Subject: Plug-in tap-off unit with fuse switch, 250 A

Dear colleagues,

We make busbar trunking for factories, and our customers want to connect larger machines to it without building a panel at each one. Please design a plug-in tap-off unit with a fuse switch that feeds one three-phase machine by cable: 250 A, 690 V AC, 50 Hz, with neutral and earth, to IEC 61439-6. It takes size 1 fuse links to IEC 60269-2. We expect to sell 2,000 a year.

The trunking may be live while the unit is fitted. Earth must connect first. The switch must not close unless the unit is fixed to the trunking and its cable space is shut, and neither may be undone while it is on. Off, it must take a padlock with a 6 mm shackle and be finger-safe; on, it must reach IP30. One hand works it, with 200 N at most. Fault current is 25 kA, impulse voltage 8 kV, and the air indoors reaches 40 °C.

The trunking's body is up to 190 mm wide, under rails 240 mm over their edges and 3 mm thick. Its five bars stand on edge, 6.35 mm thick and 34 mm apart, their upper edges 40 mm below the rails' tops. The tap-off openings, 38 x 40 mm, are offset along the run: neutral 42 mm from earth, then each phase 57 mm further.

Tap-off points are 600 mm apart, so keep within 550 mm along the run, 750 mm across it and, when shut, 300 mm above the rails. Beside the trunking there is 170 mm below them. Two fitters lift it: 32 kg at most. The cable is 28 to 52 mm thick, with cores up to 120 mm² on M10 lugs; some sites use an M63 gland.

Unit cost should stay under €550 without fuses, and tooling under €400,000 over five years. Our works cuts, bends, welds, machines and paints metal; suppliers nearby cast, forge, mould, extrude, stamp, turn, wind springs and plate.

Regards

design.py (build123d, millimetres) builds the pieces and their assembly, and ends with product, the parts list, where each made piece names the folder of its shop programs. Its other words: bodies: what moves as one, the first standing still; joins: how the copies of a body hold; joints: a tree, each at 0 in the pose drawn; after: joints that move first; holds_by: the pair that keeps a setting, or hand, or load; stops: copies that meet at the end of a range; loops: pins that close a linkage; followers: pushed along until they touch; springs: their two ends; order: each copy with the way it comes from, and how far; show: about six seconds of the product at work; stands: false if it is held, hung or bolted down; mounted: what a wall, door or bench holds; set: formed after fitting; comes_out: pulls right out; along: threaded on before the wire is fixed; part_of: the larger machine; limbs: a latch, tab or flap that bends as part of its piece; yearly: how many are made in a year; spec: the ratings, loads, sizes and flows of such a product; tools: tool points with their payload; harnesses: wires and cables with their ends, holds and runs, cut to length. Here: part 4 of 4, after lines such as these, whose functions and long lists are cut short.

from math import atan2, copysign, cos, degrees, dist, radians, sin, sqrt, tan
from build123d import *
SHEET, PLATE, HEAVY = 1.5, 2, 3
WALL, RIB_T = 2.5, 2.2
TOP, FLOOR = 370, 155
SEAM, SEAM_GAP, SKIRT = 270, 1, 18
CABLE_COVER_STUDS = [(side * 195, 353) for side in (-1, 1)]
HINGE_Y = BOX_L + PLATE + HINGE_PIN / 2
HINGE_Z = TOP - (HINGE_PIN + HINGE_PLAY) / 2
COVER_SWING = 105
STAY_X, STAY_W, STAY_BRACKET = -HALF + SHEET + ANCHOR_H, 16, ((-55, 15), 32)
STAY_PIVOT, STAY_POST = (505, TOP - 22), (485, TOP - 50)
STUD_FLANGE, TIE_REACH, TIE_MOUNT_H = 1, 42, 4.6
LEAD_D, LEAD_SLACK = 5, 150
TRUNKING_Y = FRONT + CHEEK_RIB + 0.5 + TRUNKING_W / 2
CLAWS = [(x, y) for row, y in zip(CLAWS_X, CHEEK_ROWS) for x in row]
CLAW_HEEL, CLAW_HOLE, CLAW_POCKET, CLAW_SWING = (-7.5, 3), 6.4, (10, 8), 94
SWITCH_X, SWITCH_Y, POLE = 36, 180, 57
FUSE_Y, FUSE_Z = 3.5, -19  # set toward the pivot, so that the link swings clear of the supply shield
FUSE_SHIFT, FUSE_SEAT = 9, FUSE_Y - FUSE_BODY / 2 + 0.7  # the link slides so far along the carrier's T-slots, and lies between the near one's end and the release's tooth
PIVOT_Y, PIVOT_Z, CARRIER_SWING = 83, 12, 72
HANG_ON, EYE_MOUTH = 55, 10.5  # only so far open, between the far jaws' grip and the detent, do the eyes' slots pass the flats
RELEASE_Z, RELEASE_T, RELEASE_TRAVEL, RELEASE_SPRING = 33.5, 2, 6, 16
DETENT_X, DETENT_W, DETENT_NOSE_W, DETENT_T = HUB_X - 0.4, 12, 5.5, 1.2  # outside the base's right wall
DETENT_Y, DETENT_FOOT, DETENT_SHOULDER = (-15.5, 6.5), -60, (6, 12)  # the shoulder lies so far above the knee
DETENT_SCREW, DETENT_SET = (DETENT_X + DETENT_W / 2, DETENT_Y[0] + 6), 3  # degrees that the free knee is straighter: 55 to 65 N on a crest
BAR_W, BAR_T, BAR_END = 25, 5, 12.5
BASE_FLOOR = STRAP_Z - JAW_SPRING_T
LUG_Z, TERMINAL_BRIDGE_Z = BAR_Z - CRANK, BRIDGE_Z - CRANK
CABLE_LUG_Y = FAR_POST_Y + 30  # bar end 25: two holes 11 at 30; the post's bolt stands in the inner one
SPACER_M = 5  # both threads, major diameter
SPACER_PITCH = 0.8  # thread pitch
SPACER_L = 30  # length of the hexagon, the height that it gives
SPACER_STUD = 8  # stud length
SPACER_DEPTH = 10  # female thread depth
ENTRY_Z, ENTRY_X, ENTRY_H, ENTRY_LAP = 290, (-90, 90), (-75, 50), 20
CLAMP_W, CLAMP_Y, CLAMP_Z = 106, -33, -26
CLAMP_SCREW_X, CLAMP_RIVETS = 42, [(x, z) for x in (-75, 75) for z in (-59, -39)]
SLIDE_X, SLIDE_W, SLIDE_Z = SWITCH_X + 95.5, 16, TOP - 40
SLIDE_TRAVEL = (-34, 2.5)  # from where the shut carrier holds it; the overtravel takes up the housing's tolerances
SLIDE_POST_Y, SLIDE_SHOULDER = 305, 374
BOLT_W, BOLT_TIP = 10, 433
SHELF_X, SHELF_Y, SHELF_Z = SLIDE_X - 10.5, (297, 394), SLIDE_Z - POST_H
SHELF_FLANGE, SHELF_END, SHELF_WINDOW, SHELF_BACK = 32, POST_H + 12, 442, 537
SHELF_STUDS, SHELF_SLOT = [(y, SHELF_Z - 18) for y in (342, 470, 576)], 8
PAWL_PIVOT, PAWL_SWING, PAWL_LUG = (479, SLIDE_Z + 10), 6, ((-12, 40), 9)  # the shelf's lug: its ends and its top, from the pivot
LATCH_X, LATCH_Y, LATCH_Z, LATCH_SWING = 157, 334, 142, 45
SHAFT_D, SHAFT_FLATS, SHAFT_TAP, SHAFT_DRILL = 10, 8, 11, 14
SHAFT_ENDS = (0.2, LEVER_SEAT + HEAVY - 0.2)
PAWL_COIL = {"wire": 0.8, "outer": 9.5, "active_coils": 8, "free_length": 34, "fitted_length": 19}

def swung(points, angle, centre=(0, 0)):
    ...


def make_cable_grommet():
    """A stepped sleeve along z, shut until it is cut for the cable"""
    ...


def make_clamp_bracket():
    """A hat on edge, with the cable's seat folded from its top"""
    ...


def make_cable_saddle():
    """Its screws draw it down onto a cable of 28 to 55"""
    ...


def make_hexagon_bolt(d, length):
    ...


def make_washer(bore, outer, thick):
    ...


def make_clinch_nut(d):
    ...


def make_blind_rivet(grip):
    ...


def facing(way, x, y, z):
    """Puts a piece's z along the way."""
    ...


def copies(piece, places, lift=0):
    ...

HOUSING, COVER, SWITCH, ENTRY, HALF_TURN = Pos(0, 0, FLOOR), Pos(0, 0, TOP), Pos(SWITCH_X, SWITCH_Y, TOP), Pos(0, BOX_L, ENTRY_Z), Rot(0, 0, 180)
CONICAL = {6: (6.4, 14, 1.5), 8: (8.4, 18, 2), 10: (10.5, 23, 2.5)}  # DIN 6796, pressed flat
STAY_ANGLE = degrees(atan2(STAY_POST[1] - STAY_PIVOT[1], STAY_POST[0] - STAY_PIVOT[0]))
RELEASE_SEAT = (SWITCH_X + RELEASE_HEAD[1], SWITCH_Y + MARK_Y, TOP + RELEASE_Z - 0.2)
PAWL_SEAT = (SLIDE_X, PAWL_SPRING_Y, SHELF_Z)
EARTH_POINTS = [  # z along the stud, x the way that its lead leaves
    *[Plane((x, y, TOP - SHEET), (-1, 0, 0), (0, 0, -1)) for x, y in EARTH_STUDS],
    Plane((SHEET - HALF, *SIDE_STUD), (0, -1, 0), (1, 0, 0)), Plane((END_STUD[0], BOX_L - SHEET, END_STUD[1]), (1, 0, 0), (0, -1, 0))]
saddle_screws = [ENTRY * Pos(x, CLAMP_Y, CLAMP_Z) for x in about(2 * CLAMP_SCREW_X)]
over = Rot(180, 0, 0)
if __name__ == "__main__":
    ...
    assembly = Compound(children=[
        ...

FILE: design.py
        ENTRY * facing("+Y", 0, 0, 0) * make_cable_grommet(),  # Cable grommet-1
        ENTRY * make_clamp_bracket(),  # Clamp bracket-1
        *copies(make_blind_rivet(PLATE + HEAVY), [ENTRY * facing("+Y", x, PLATE, z) for x, z in CLAMP_RIVETS]),  # Bracket rivet
        ENTRY * Pos(0, CLAMP_Y, CLAMP_Z) * make_cable_saddle(),  # Cable saddle-1
        *copies(make_clinch_nut(6), [screw * over for screw in saddle_screws], HEAVY),  # Saddle clinch nut
        *copies(make_washer(*CONICAL[6]), saddle_screws, HEAVY),  # Saddle washer
        *copies(make_hexagon_bolt(6, 50), saddle_screws, HEAVY + CONICAL[6][2]),  # Saddle screw
    ])


def named(piece, first, last=None):
    """The copies 1 to first, or first to last."""
    return [f"{piece}-{k}" for k in (range(first, last + 1) if last else range(1, first + 1))]


def made(material, finish, *names):
    return {name: {"folder": name.lower().replace(" ", "_"), "material": material, "finish": finish} for name in names}


def bought(what, *names, **more):
    return {name: {"bought": what, **more} for name in names}


def thread(d, start, end, male=False):
    return {"male": male, "d": d, "pitch": {5: 0.8, 6: 1, 8: 1.25}[d], "from": [0, 0, start], "to": [0, 0, end]}


def joined(how, onto, *pieces):
    return [[piece, onto, how] for piece in pieces]


def put(what, *moves, **more):
    """A step of the order; the moves lead from the place outward."""
    return {"put": [what] if isinstance(what, str) else what, **({"path": [list(move) for move in moves]} if moves else {}), **more}


def up(travel=250):
    return 0, 0, travel


def along(travel):
    return 0, travel, 0


def across(travel):
    return travel, 0, 0


def fastener_step(k):
    at = CABLE_COVER_STUDS[k - 1]
    return put([f"Fastener cup-{k}", f"Fastener stud-{k}"], up(50), turn={"at": [*at, TOP], "axis": [0, 0, 1], "angle": 90})


def plug_group(k, bar):
    far, near = 2 * k - 1, 2 * k
    return {"group": f"plug {k}", "steps": [
        put(bar), put(f"Plug finger-{far}", along(20)), put(f"Plug finger-{near}", along(-20)), put(f"Plug spring-{far}", along(20)), put(f"Plug spring-{near}", along(-20)),
        put(named("Plug washer", far, near), along(-20)), put(named("Plug screw", far, near), along(-30)), put(named("Plug nut", far, near), along(20))]}


def contact_group(k):
    return {"group": f"contact {k}", "steps": [
        put(f"Terminal strap-{k}"), put(f"Fuse jaw-{k}", up(20)), put(f"Jaw spring-{k}", along(30 if k < 4 else -30))]}


def chute_group(k):
    return {"group": f"chute {k}", "steps": [
        put(f"Chute cheek-{2 * k - 1}"), put([*named("Splitter plate", 4 * k - 3, 4 * k), f"Gas deflector-{k}"], across(10)), put(f"Chute cheek-{2 * k}", across(10))]}


def earth_lead(name, after, *studs):
    """From a cover's stud to a wall's, with the slack between two ties."""
    ends, holds = {}, {}
    for end, k in zip(("cover", "wall"), studs):
        point = EARTH_POINTS[k - 1]
        ends[end] = {"on": f"Earth stud-{k}", "by": "ring M6", "at": list(point.from_local_coords((0, 0, STUD_FLANGE))), "out": list(point.x_dir), "row": list(point.z_dir)}
        holds[f"{end} tie"] = {"tie": f"Tie mount-{k}", "at": list(point.from_local_coords((TIE_REACH, 0, TIE_MOUNT_H + LEAD_D / 2))), "along": list(point.x_dir)}
    tail = TIE_REACH - 10
    return {"name": name, "after": after, "ends": ends, "holds": holds, "runs": [["cover", tail, "cover tie", LEAD_SLACK, "wall tie", tail, "wall"]],
            "wires": [["PE", "cover.1", "wall.1", "6 mm2 green-yellow flex"]]}


PAINT, SWITCH_GREY, ZINC, SILVER, TIN = "#c9cacd paint", "#4a535e plastic", "zinc steel", "silver", "tin"
BLIND_RIVET = "steel blind rivet 4 x 8, dome, zinc steel, grip 2.5 to 4.5"
PLUG_BARS = ["Earth bar-1", "Neutral bar-1", "Phase link L1-1", "Phase link L2-1", "Phase link L3-1"]
FASTENERS_OPEN = {"left fastener": 90, "right fastener": 90}
CLAW_SLACK = 2 * 360
CLAW_SCREWS_SLACK = {f"claw screw {k}": CLAW_SLACK for k in range(1, 5)}
RELEASED = {"mounting latch": LATCH_SWING, **{f"claw {k}": 90 for k in range(1, 5)}}
UNHOOK = [(0, *swung([(0, 17)], -HANG_ON)[0]), (0, 22, 75)]  # off the trunnions, square to the carrier's face; then its hooks leave their slots
THROUGH_ENTRY = [across(150), up(ENTRY_Z - STAY_PIVOT[1]), along(150)]

product = {
    "name": "Plug-in busbar tap-off unit 250 A with NH1 fuse switch",
    "yearly": 2000,
    "pieces": {
        **made("steel DC01", PAINT, "Housing shell", "Left wall", "Right wall", "Partition", "Switch cover", "Cable cover", "Cover stiffener",
               "Cover hinge leaf", "Wall hinge leaf", "Cover catch", "Stay bracket", "Stay anchor", "Edge tab", "Sealing angle"),
        **made("galvanised steel DX51D", ZINC, "Near cheek", "Far cheek", "Guide channel", "Switch bridge", "Terminal bridge",
               "Interlock shelf", "Handle plate", "Cable plate", "Clamp bracket", "Cable saddle"),
        **made("mild steel S235", ZINC, "Cover stay", "Latch lever"),
        **made("structural steel S355", ZINC, "Trunking claw", "Latch tongue", "Cover pawl"),
        **made("structural steel S700MC", ZINC, "Interlock slide"),  # its notch may see 587 MPa
        **made("free-cutting steel 11SMnPb30", ZINC, "Guide post", "Stay bush"),
        "Latch shaft": {"folder": "latch_shaft", "material": "free-cutting steel 11SMnPb30", "finish": ZINC, "threads": [thread(5, z, z + way * SHAFT_TAP) for z, way in zip(SHAFT_ENDS, (1, -1))]},
        **made("acetal (POM)", "black plastic", "Latch bush"),
        **made("PA6-GF30", "#b4b5c2 plastic", "Bow handle"),
        **made("PET", "#55536a plastic", "Instruction label"),
        **made("PET", "white plastic", "Marking plate", "Type label"),
        **made("PET", "yellow plastic", "Warning label"),
        **made("rubber EPDM", "grey rubber", "Cable grommet"),
        **made("copper ETP", TIN, "Earth bar", "Neutral bar", "Phase link L1", "Phase link L2", "Phase link L3", "Load bar"),  # the phase links also have epoxy between their joints
        **made("copper ETP", SILVER, "Terminal strap"),
        **made("copper CuCr1Zr", SILVER, "Plug finger", "Fuse jaw"),  # age-hardened strip, stressed to 115 MPa; steel springs back it
        **made("stainless spring steel 301", "stainless steel", "Plug spring", "Jaw spring", "Detent spring"),
        **made("stainless steel 304", "stainless steel", "Slide spring", "Release spring", "Pawl spring", "Claw spring"),
        **made("PA6-GF30 V0", SWITCH_GREY, "Plug insulator", "Switch base", "Switch surround", "Supply shield", "Load shield", "Fuse carrier", "Fuse release"),
        **made("PC V0", "clear", "Window", "Terminal cover", "Plug lid"),
        "Splitter plate": {"folder": "splitter_plate", "material": "steel DC01", "finish": ZINC, "set": True},
        **made("vulcanised fibre", "grey plastic", "Chute cheek", "Gas deflector"),
        "Pawl bush": {"folder": "stay_bush", "material": "free-cutting steel 11SMnPb30", "finish": ZINC},
        **bought("NH1 fuse link gG 250 A 690 V 23 W", "Fuse", material="steatite, silvered copper", finish="#8d9094 ceramic", grams=430),
        **bought("busbar insulator 40 high M8", "Busbar insulator", material="BMC with brass inserts", finish="red plastic", grams=79.2, threads=[thread(8, 40, 26), thread(8, 0, 14)]),
        **bought("male-female hexagon standoff M5 x 30 + 8, 8 across flats, brass", "Cover spacer", material="brass", finish="brass", grams=13.87,
                 threads=[thread(SPACER_M, -1.5 * SPACER_PITCH, -SPACER_STUD, True), thread(SPACER_M, SPACER_L, SPACER_L - SPACER_DEPTH)]),
        **bought("CLINCH M6", "Floor clinch nut", "Bridge clinch nut", "Saddle clinch nut"),
        **bought("CLINCH M5", "Stay clinch nut", "Spacer clinch nut", "Pawl clinch nut"),
        **bought("CLINCH M4", "Cover clinch nut"),
        **bought("STUD M6x12", "Floor stud", "Pawl stud"),
        **bought("INSERT M6x10", "Handle insert", "Link insert"),
        **bought("ISO7045 M6x10", "Cheek screw", "Base screw"),
        **bought("ISO7045 M6x12", "Handle screw"),
        **bought("ISO7045 M5x10", "Stay screw", "Latch screw"),  # fitted with thread lock
        **bought("ISO7045 M5x12", "Pawl screw"),  # fitted with thread lock
        **bought("ISO7045 M5x10", "Spacer screw"),
        **bought("ISO7045 M5x30", "Post screw"),
        **bought("ISO7045 M4x10", "Cover screw"),
        **bought("ISO4762 M6x16", "Bar screw"),
        **bought("ISO4762 M6x20", "Plug screw"),
        **bought("ISO4017 M6x25", "Claw screw"),
        **bought("ISO4017 M6x50", "Saddle screw"),
        **bought("TAPPING 3.5x13", "Strap screw", "Surround screw", "Detent screw", "Lid screw"),
        **bought("ISO4017 M8x16", "Insulator bolt"),
        **bought("ISO4017 M10x25", "Terminal bolt", "Lug bolt"),
        **bought("ISO4032 M10", "Terminal nut", "Lug nut"),
        **bought("ISO2338 4x24", "Hinge pin"),
        **bought("disc spring DIN 2093 C, 20 x 10.2 x 0.5, 254 N", "Disc spring", material="spring steel 51CrV4", finish="phosphated, dark grey", grams=0.91, flexible=True),
        **bought("DIN6799 8", "Shaft clip"),
        **bought("conical spring washer DIN 6796 M6", "Plug washer", "Bar washer", "Claw washer", "Saddle washer", material="spring steel", finish=ZINC, grams=1.4),
        **bought("conical spring washer DIN 6796 M8", "Insulator washer", material="spring steel", finish=ZINC, grams=3.1),
        **bought("conical spring washer DIN 6796 M10", "Terminal washer", "Lug washer", material="spring steel", finish=ZINC, grams=6.5),
        **bought("large or penny washer ISO7093 M5, 15 x 1, zinc steel", "Latch washer", material="mild steel", finish=ZINC, grams=1.2),
        **bought("large or penny washer ISO7093 M4, 12 x 1, black zinc steel", "Cover washer", material="mild steel", finish="blackened steel", grams=0.8),
        **bought("serrated flange nut M6, class 8, zinc plated, DIN 6923", "Earth nut", "Insulator nut", "Bridge nut", "Plug nut", "Shelf nut", material="steel, class 8", finish=ZINC, grams=3.8, threads=[thread(6, 0, 6)]),
        **bought("serrated flange nut M5, class 8, zinc plated, DIN 6923", "Post nut", material="steel, class 8", finish=ZINC, grams=2.1, threads=[thread(5, 0, 5)]),
        **bought("weld stud M6 x 12, ISO 13918 PT, steel 4.8, copper plated", "Earth stud", "Shelf stud", material="mild steel S235", finish="copper plated steel", grams=2.3, threads=[thread(6, 2, 12, True)]),
        **bought("self-adhesive cable tie mount 19 x 19, nylon", "Tie mount", material="PA6", finish="white plastic", grams=0.7),
        **bought(BLIND_RIVET, "Tab rivet", "Angle rivet", material="mild steel", finish=PAINT, grams=1.3, set=True),  # heads in the cover's colour
        **bought(BLIND_RIVET, "Channel rivet", "Entry rivet", material="mild steel", finish=ZINC, grams=1.3, set=True),
        **bought("steel blind rivet 4 x 10, dome, zinc steel, grip 4.5 to 6.5", "Bracket rivet", material="mild steel", finish=ZINC, grams=1.5, set=True),
        **bought("weld pin 6 x 12, ISO 13918 UT, steel 4.8, copper plated", "Locating pin", material="mild steel S235", finish="copper plated steel", grams=2.8),
        **bought("captive quarter-turn fastener 5 mm, slotted, with spring cup", "Fastener cup", material="steel", finish="blackened steel", grams=1.1),
        **bought("captive quarter-turn fastener 5 mm, slotted, with spring cup", "Fastener stud", material="steel", finish=ZINC, grams=1.9),
        **bought("weld-on receptacle for a 5 mm quarter-turn fastener, unplated", "Fastener receptacle", material="mild steel S235", finish="bright steel", grams=4.5),
    },
    "bodies": {
        "frame": ["Housing shell-1"],
        "carrier": ["Fuse carrier-1", "Window-1", "Marking plate-1", "Type label-1", "Release spring-1", *named("Fuse", 3)],
        "release": ["Fuse release-1"],
        "slide": ["Interlock slide-1"],
        "pawl": ["Cover pawl-1"],
        "latch": ["Latch shaft-1", "Latch tongue-1", "Latch lever-1", "Shaft clip-1", *named("Latch washer", 2), *named("Latch screw", 2)],
        "cover": ["Cable cover-1", "Cover stiffener-1", "Bow handle-1", "Cover catch-1", "Stay bracket-1", "Stay clinch nut-1", "Stay bush-1", "Stay screw-1",
                  "Earth stud-2", "Earth nut-2", "Tie mount-2", *named("Handle insert", 2), *named("Handle screw", 2),
                  *named("Cover hinge leaf", 2), *named("Fastener cup", 2)],
        "stay": ["Cover stay-1"],
        "left stud": ["Fastener stud-1"],
        "right stud": ["Fastener stud-2"],
        **{f"claw {k}": [f"Trunking claw-{k}"] for k in range(1, 5)},
        **{f"claw screw {k}": [f"Claw screw-{k}", f"Claw washer-{k}"] for k in range(1, 5)},
    },

    "joins": [
        # Spot and projection welds, and studs welded by capacitor discharge
        *joined("weld", "Housing shell-1", "Left wall-1", "Right wall-1", "Partition-1", "Earth stud-4", *named("Wall hinge leaf", 2)),
        *joined("weld", "Partition-1", "Left wall-1", "Right wall-1"),
        *joined("weld", "Left wall-1", "Stay anchor-1", "Earth stud-3", "Fastener receptacle-1"),
        *joined("weld", "Right wall-1", "Fastener receptacle-2", *named("Shelf stud", 3)),
        *joined("weld", "Switch cover-1", "Earth stud-1", *named("Locating pin", 2)),
        *joined("weld", "Cable cover-1", "Cover stiffener-1", "Cover catch-1", "Stay bracket-1", "Earth stud-2", *named("Cover hinge leaf", 2)),
        *joined("press", "Housing shell-1", *named("Floor clinch nut", 10), *named("Floor stud", 14)),
        *joined("press", "Cable cover-1", *named("Fastener cup", 2)),
        *[[nut, wall, "press"] for nut, wall in zip(named("Cover clinch nut", 2), ("Left wall-1", "Right wall-1"))],
        *[[f"Bow handle-{(k + 1) // 2}", f"Handle insert-{k}", "overmould"] for k in range(1, 7)],
        *[[f"Hinge pin-{k}", f"Wall hinge leaf-{k}", "crimp"] for k in (1, 2)],
        *joined("press", "Stay bracket-1", "Stay clinch nut-1"),
        *joined("press", "Stay anchor-1", "Stay clinch nut-2"),
        *[["Plug insulator-1", insert, "overmould"] for insert in named("Link insert", 3)],
        *joined("press", "Switch bridge-1", *named("Bridge clinch nut", 5)),
        *joined("press", "Terminal bridge-1", "Bridge clinch nut-6", *named("Spacer clinch nut", 4)),
        *joined("press", "Interlock shelf-1", "Pawl clinch nut-1", "Pawl stud-1"),
        *[[f"Fuse jaw-{k}", f"Terminal strap-{k}", "solder"] for k in range(1, 7)],  # silver braze, heated from the strap's side with the legs in a chill
        *joined("press", "Clamp bracket-1", *named("Saddle clinch nut", 2)),
        *[[f"Splitter plate-{k + 1}", f"Chute cheek-{k // 4 * 2 + side}", "stake"] for k in range(12) for side in (1, 2)],
        *[[rivet, sheet, "stake"] for rivet in named("Entry rivet", 6) for sheet in ("Cable plate-1", "Housing shell-1")],  # upset as they are set, they fix the plate for good
        *[[mount, sheet, "glue"] for mount, sheet in zip(named("Tie mount", 4), ("Switch cover-1", "Cable cover-1", "Left wall-1", "Housing shell-1"))],
        ["Instruction label-1", "Housing shell-1", "glue"],
        ["Warning label-1", "Terminal cover-1", "glue"],
        *joined("glue", "Window-1", "Marking plate-1", "Type label-1"),
        ["Window-1", "Fuse carrier-1", "snap"],
    ],
    "joints": [
        {"name": "switch", "type": "hinge", "on": "frame", "moves": "carrier", "at": [SWITCH_X, SWITCH_Y + PIVOT_Y, TOP + PIVOT_Z], "axis": [-1, 0, 0], "range": [0, CARRIER_SWING],
         "holds_by": ["Detent spring-1", "Fuse carrier-1"]},  # captive, but for the one angle at which it unhooks
        {"name": "fuse release", "type": "slide", "on": "carrier", "moves": "release", "at": RELEASE_SEAT, "axis": [1, 0, 0], "range": [0, RELEASE_TRAVEL]},
        {"name": "interlock", "type": "slide", "on": "frame", "moves": "slide", "at": [SLIDE_X, SLIDE_POST_Y, SLIDE_Z], "axis": [0, 1, 0], "range": SLIDE_TRAVEL},
        {"name": "cover pawl", "type": "hinge", "on": "frame", "moves": "pawl", "at": [SLIDE_X, *PAWL_PIVOT], "axis": [-1, 0, 0], "range": [0, PAWL_SWING]},
        {"name": "mounting latch", "type": "hinge", "on": "frame", "moves": "latch", "at": [LATCH_X, LATCH_Y, FLOOR], "axis": [0, 0, -1], "range": [0, LATCH_SWING], "after": {"switch": CARRIER_SWING}, "holds_by": ["Disc spring-1", "Shaft clip-1"]},
        *[{"name": f"{side} fastener", "type": "hinge", "on": "cover", "moves": f"{side} stud", "at": [*at, TOP], "axis": [0, 0, 1], "range": [0, 90], "holds_by": [f"Fastener cup-{k}", f"Fastener stud-{k}"]}
          for k, side, at in zip((1, 2), ("left", "right"), CABLE_COVER_STUDS)],
        {"name": "cable cover", "type": "hinge", "on": "frame", "moves": "cover", "at": [0, HINGE_Y, HINGE_Z], "axis": [-1, 0, 0], "range": [0, COVER_SWING], "after": {"switch": CARRIER_SWING, **FASTENERS_OPEN}},
        {"name": "stay", "type": "hinge", "on": "cover", "moves": "stay", "at": [STAY_X, *STAY_PIVOT], "axis": [1, 0, 0]},
        *[{"name": f"claw screw {k}", "type": "screw", "on": "frame", "moves": f"claw screw {k}", "at": [*at, FLOOR], "axis": [0, 0, -1], "pitch": 1, "range": [0, 11 * 360], "comes_out": True} for k, at in enumerate(CLAWS, 1)],
        *[{"name": f"claw {k}", "type": "hinge", "on": "frame", "moves": f"claw {k}", "at": [*at, FLOOR - PLATE], "axis": [0, 0, -1], "range": [0, CLAW_SWING],
           "after": {f"claw screw {k}": CLAW_SLACK}, "holds_by": [f"Claw spring-{k}", f"Trunking claw-{k}"]} for k, at in enumerate(CLAWS, 1)],
    ],
    "stops": [
        *[{"joint": "switch", "at": at, "between": ["Fuse carrier-1", "Switch surround-1"]} for at in (0, CARRIER_SWING)],
        {"joint": "fuse release", "at": 0, "between": ["Fuse release-1", "Fuse carrier-1"]},
        {"joint": "fuse release", "at": RELEASE_TRAVEL, "between": ["Fuse release-1", "Window-1"]},
        *[{"joint": "interlock", "at": at, "between": ["Interlock slide-1", "Guide post-1"]} for at in SLIDE_TRAVEL],
        {"joint": "cover pawl", "at": PAWL_SWING, "between": ["Cover pawl-1", "Interlock shelf-1"]},
        *[{"joint": "mounting latch", "at": at, "between": ["Latch tongue-1", "Far cheek-1"]} for at in (0, LATCH_SWING)],
        *[{"joint": f"claw {k}", "at": at, "between": [f"Trunking claw-{k}", "Near cheek-1" if y < TRUNKING_Y else "Far cheek-1"]}
          for k, (_, y) in enumerate(CLAWS, 1) for at in (0, CLAW_SWING)],
        {"joint": "cable cover", "at": 0, "between": ["Cable cover-1", "Left wall-1"]},
        {"joint": "cable cover", "at": COVER_SWING, "between": ["Cover stay-1", "Stay bush-2"]},
    ],
    "loops": [{"between": ["stay", "frame"], "type": "slot", "at": [STAY_X, *STAY_POST], "axis": [1, 0, 0], "along": [0, cos(radians(STAY_ANGLE)), sin(radians(STAY_ANGLE))]}],
    "followers": [{"joint": "interlock", "between": ["Interlock slide-1", "Fuse carrier-1"], "toward": -1},
                  {"joint": "cover pawl", "between": ["Cover pawl-1", "Cover catch-1"], "toward": 1},
                  {"joint": "detent", "between": ["detent", "Fuse carrier-1"], "toward": -1}],
    "limbs": [{"name": "detent", "of": "Detent spring-1", "box": [[DETENT_X - 1, DETENT_Y[0], BASE_FLOOR], [DETENT_X + DETENT_W + 1, DETENT_Y[1] + WALL, 0]],
               "at": [SWITCH_X + DETENT_SCREW[0], SWITCH_Y + DETENT_Y[1], TOP + BASE_FLOOR], "axis": [1, 0, 0], "range": [0, 5.5]}],  # the leaf's leg bends over the base's ledge
    "springs": [
        {"copy": "Slide spring-1", "from": ["slide", [SLIDE_X, SLIDE_SHOULDER, SLIDE_Z + HEAVY / 2]], "to": ["frame", [SLIDE_X, SHELF_Y[1], SLIDE_Z + HEAVY / 2]]},
        {"copy": "Release spring-1", "from": ["release", RELEASE_SEAT], "to": ["carrier", [RELEASE_SEAT[0] + RELEASE_SPRING, *RELEASE_SEAT[1:]]]},
        {"copy": "Pawl spring-1", "from": ["frame", PAWL_SEAT], "to": ["pawl", [*PAWL_SEAT[:2], SHELF_Z + PAWL_COIL["fitted_length"]]]},
        *[{"copy": f"Claw spring-{k}", "from": [f"claw {k}", [*at, FLOOR - PLATE - CLAW_POCKET[1]]], "to": ["frame", [*at, FLOOR - PLATE]]} for k, at in enumerate(CLAWS, 1)],
    ],
    "order": [
        # Housing: clinched, welded, coated with threads and earth faces masked, then fitted out
        put("Housing shell-1"),
        put(named("Floor clinch nut", 10), up(20), across(450)), put(named("Floor stud", 14), up(-20)),
        put("Earth stud-4", along(-30), up()), put(named("Wall hinge leaf", 2), along(20)), put("Partition-1", up()),
        {"group": "stay anchor", "steps": [put("Stay anchor-1"), put("Stay clinch nut-2", across(-30))]},
        {"group": "left wall", "steps": [put("Left wall-1"), put("@stay anchor", across(40)), put(["Fastener receptacle-1", "Cover clinch nut-1"], up(-10), across(40)), put("Earth stud-3", across(40))]},
        {"group": "right wall", "steps": [put("Right wall-1"), put(["Fastener receptacle-2", "Cover clinch nut-2"], up(-10), across(-40)), put(named("Shelf stud", 3), across(-40))]},
        put("@left wall", across(-50)), put("@right wall", across(50)), put("Instruction label-1", along(-20)),
        *[{"group": f"handle {k}", "steps": [put(f"Bow handle-{k}"), put(named("Handle insert", 2 * k - 1, 2 * k), way)]} for k, way in ((1, up(-20)), (2, across(20)), (3, across(-20)))],
        put("@handle 2", across(-20)), put("Handle plate-1", along(-70), across(60), up()), put(named("Handle screw", 3, 4), across(60), up()),
        put("@handle 3", across(20)), put("Handle plate-2", along(-70), across(-90), up()), put(named("Handle screw", 5, 6), across(-90), up()),

        # Guide and claws
        {"group": "near cheek", "steps": [put("Near cheek-1"), put("Guide channel-1", along(-20)), put(named("Channel rivet", 4), along(-30))]},
        put("@near cheek", up(-20)), put("Far cheek-1", up(-20)), put(named("Cheek screw", 6), up(-170)),
        put(named("Claw spring", 4), up(-170)), put(named("Trunking claw", 4), up(-170)), put(named("Claw washer", 4), up(-170)), put(named("Claw screw", 4), up(-180)),

        # Plug and phase links
        {"group": "plug insulator", "steps": [put("Plug insulator-1"), put(named("Link insert", 3), up(30))]},
        put("@plug insulator", up(340)), put(named("Insulator nut", 6), up()),
        *[plug_group(k, bar) for k, bar in enumerate(PLUG_BARS, 1)],
        *[put(f"@plug {k}", up(320)) for k in (3, 4, 5)],
        put(named("Bar washer", 3), up()), put(named("Bar screw", 3), up()), put("Plug lid-1", up(20), along(40), up()), put(named("Lid screw", 4), up()),

        # Switch base on its bridge
        {"group": "switch bridge", "steps": [put("Switch bridge-1"), put(named("Bridge clinch nut", 5), up(-150)), put("Busbar insulator-1", up(20)), put("Insulator washer-1", up(-150)), put("Insulator bolt-1", up(-160))]},
        put("@switch bridge", up(20), along(-11), up()), put(named("Bridge nut", 4), up()),
        *[contact_group(k) for k in range(1, 7)],
        {"group": "switch base", "steps": [
            put("Switch base-1"), put("Detent spring-1", across(30)), put("Detent screw-1", up(-40)),
            put(named("Terminal nut", 6), up(60)), *[put(f"@contact {k}", up(60)) for k in range(1, 7)], put(named("Strap screw", 6), up(60))]},
        put("@switch base", along(45), up(100)), put(named("Base screw", 4), up(100)),

        # Load, neutral and earth bars
        {"group": "terminal bridge", "steps": [
            put("Terminal bridge-1"), put(["Bridge clinch nut-6", *named("Spacer clinch nut", 4)], up(-150)), put(named("Cover spacer", 4), up(20)),
            put(named("Busbar insulator", 2, 5), up(50)), put(named("Insulator washer", 2, 5), up(-150)), put(named("Insulator bolt", 2, 5), up(-160))]},
        put("@terminal bridge", up()), put(named("Bridge nut", 5, 8), up()),
        put("@plug 1", up(330)), put(named("Bar washer", 4, 5), up(100)), put(named("Bar screw", 4, 5), up(100)),
        put("@plug 2", up(320)), put(named("Load bar", 3), up(60)),
        put(named("Terminal washer", 6), up(60)), put(named("Terminal bolt", 6), up(70)),
        put(named("Insulator washer", 6, 10), up(60)), put(named("Insulator bolt", 6, 10), up(60)),
        put(named("Lug bolt", 5), up(-30), along(40), up(150)), put(named("Lug washer", 5), up(100)), put(named("Lug nut", 5), up(100)),

        # Chutes, shields and surround
        *[chute_group(k) for k in (1, 2, 3)], *[put(f"@chute {k}", up(60)) for k in (1, 2, 3)],
        put("Supply shield-1", up(70)), put("Load shield-1", up(70)),

        # Interlock and mounting latch
        {"group": "slide", "steps": [put("Interlock slide-1"), put("Guide post-1", up(-10)), put("Slide spring-1", along(40))]},
        {"group": "interlock", "steps": [
            put("Interlock shelf-1"), put("Pawl clinch nut-1", across(-20)), put("Pawl stud-1", up(-50)), put("Pawl spring-1", up(40)), put("Cover pawl-1", up(50)),
            put("Pawl bush-1", across(90)), put("Pawl screw-1", across(90)), put("@slide", along(SHELF_Y[1] - BOLT_TIP), up(40)), put("Post screw-1", up(-90)), put("Post nut-1", up(20))]},
        put("@interlock", up(49), across(-40), up(70)), *[put(f"Shelf nut-{k}", across(-40), along(SHELF_BACK + 30 - y), up(100)) for k, (y, _) in enumerate(SHELF_STUDS, 1)],
        put("Latch bush-1", up(-170)), put("Latch tongue-1", across(-15), along(-70), up(-160)), put("Disc spring-1", up(20), along(120), up()),
        put("Latch shaft-1", up()), put("Shaft clip-1", across(20), along(120), up()),
        put("Latch washer-1", up(-160)), put("Latch screw-1", up(-170)), put("Latch lever-1", up(15), across(-15), up(60)), put("Latch washer-2", up(60)), put("Latch screw-2", up(60)),
        put("Switch surround-1", up(70)), put(named("Surround screw", 4), up(50)),
        put(named("Terminal cover", 2), up(120)), put(named("Spacer screw", 4), up(130)), put("Warning label-1", up(120)),

        # Covers
        put("Cover stay-1", across(20), up()), put("Stay bush-2", across(20), up(80)), put("Stay screw-2", across(20), up(80)),
        put(["Earth nut-3", "Tie mount-3"], across(20), up(120)), put(["Earth nut-4", "Tie mount-4"], along(-30), across(20), up(170)),
        {"group": "switch cover", "steps": [
            put("Switch cover-1"), put(named("Locating pin", 2), along(10), up(-20)), put("Earth stud-1", up(-30)), put("Edge tab-1", up(10)), put(named("Tab rivet", 2), up(20)),
            put("Sealing angle-1", up(20)), put("Sealing angle-2", up(20)), put(named("Angle rivet", 2), up(30)), put(["Earth nut-1", "Tie mount-1"], up(-30))]},
        put("@switch cover", along(-14), up(60)), put(named("Cover washer", 2), up(50)), put(named("Cover screw", 2), up(50)),
        {"group": "cable cover", "steps": [
            put("Cable cover-1"), put("Cover stiffener-1", up(-30)), put(named("Cover hinge leaf", 2), up(20)), put("Cover catch-1", up(-30)),
            put("Stay bracket-1", up(-40)), put("Stay clinch nut-1", across(-5), up(-30)), put("Earth stud-2", up(-40)),
            put("@handle 1", up(20)), put(named("Handle screw", 2), up(-50)), put(["Earth nut-2", "Tie mount-2"], up(-40))]},
        put("@cable cover", (0, 0.1 - SEAM_GAP, 5), up(65), aside={"Interlock slide-1": [0, SLIDE_TRAVEL[0], 0]}),
        put("Hinge pin-1", across(-60)), put("Hinge pin-2", across(60)),
        put("Stay bush-1", *THROUGH_ENTRY), put("Stay screw-1", *THROUGH_ENTRY),
        fastener_step(1), fastener_step(2),

        # Cable entry
        {"group": "cable entry", "steps": [
            put("Clamp bracket-1"), put(named("Saddle clinch nut", 2), up(-50)), put("Cable plate-1", along(20)), put(named("Bracket rivet", 4), along(20)),
            put("Cable grommet-1", along(20)), put("Cable saddle-1", up(100)), put(named("Saddle washer", 2), up(100)), put(named("Saddle screw", 2), up(110))]},
        put("@cable entry", along(90)), put(named("Entry rivet", 6), along(80)),

        # The loaded carrier is hooked on part open, and shut
        {"group": "carrier", "steps": [
            put("Fuse carrier-1"), put(named("Fuse", 3), along(-FUSE_SHIFT), up(-70)), put("Fuse release-1", up(30)), put("Release spring-1", up(20)), put("Window-1", up(30)), put(["Marking plate-1", "Type label-1"], up(10))]},
        put("@carrier", *UNHOOK, turn={"at": [SWITCH_X, SWITCH_Y + PIVOT_Y, TOP + PIVOT_Z], "axis": [-1, 0, 0], "angle": HANG_ON}),
    ],
    "show": [
        {"move": {"switch": CARRIER_SWING}, "seconds": 1},
        {"move": {**FASTENERS_OPEN, **CLAW_SCREWS_SLACK, "fuse release": RELEASE_TRAVEL}, "seconds": 0.5},
        {"move": {"cable cover": COVER_SWING, "fuse release": 0}, "seconds": 1.3},
        {"move": RELEASED, "seconds": 0.5},
        {"move": dict.fromkeys(RELEASED, 0), "seconds": 0.5},
        {"move": {"cable cover": 0}, "seconds": 1.3},
        {"move": dict.fromkeys([*FASTENERS_OPEN, *CLAW_SCREWS_SLACK], 0), "seconds": 0.5},
        {"move": {"switch": 0}, "seconds": 0.6},
    ],
    # Supply: 690 V, 250 A from the trunking, through bars alone. The only wires are the covers' earth leads.
    "harnesses": [earth_lead("Switch cover earth", "@switch cover", 1, 3), earth_lead("Cable cover earth", "@cable cover", 2, 4)],
    "stands": False,  # it is clamped to the trunking
    "mounted": ["Near cheek-1", "Far cheek-1"],
    "part_of": "busbar trunking",
    "spec": {
        "volts": 690, "amps": 250, "hz": 50, "watts_lost": 100, "cooling": "AN",
        "ka": 25, "bil_kv": 8,
        "ip": "IP30",  # on the trunking with the carrier shut; IP20 with it open
        "grams": 28700,
        "size": [488, 676, 414],
        "loads": [{"joint": "switch", "newtons": 150}, {"on": "Bow handle-2", "newtons": 300, "way": [0, 0, 1]}],
        "mates": [["Switch base-1", "NH1 base", [SWITCH_X, SWITCH_Y, TOP + FUSE_Z], [0, 1, 0]],  # a switch for NH1 links, its jaws 99 apart and not a plain base's 80
                  ["Fuse-2", "NH1 fuse"], ["Load bar-2", "bar end 25", [SWITCH_X, CABLE_LUG_Y, LUG_Z + BAR_T], [0, 0, 1]], ["Lug bolt-4", "stud M10"], ["Cable plate-1", "gland hole M63"]],
        "swap": {"pull": [0, 0, 1], "grip": "Bow handle-2", "release": "mounting latch", "live": False, "tools": True},  # off load; the four claws are slackened too
    },
}
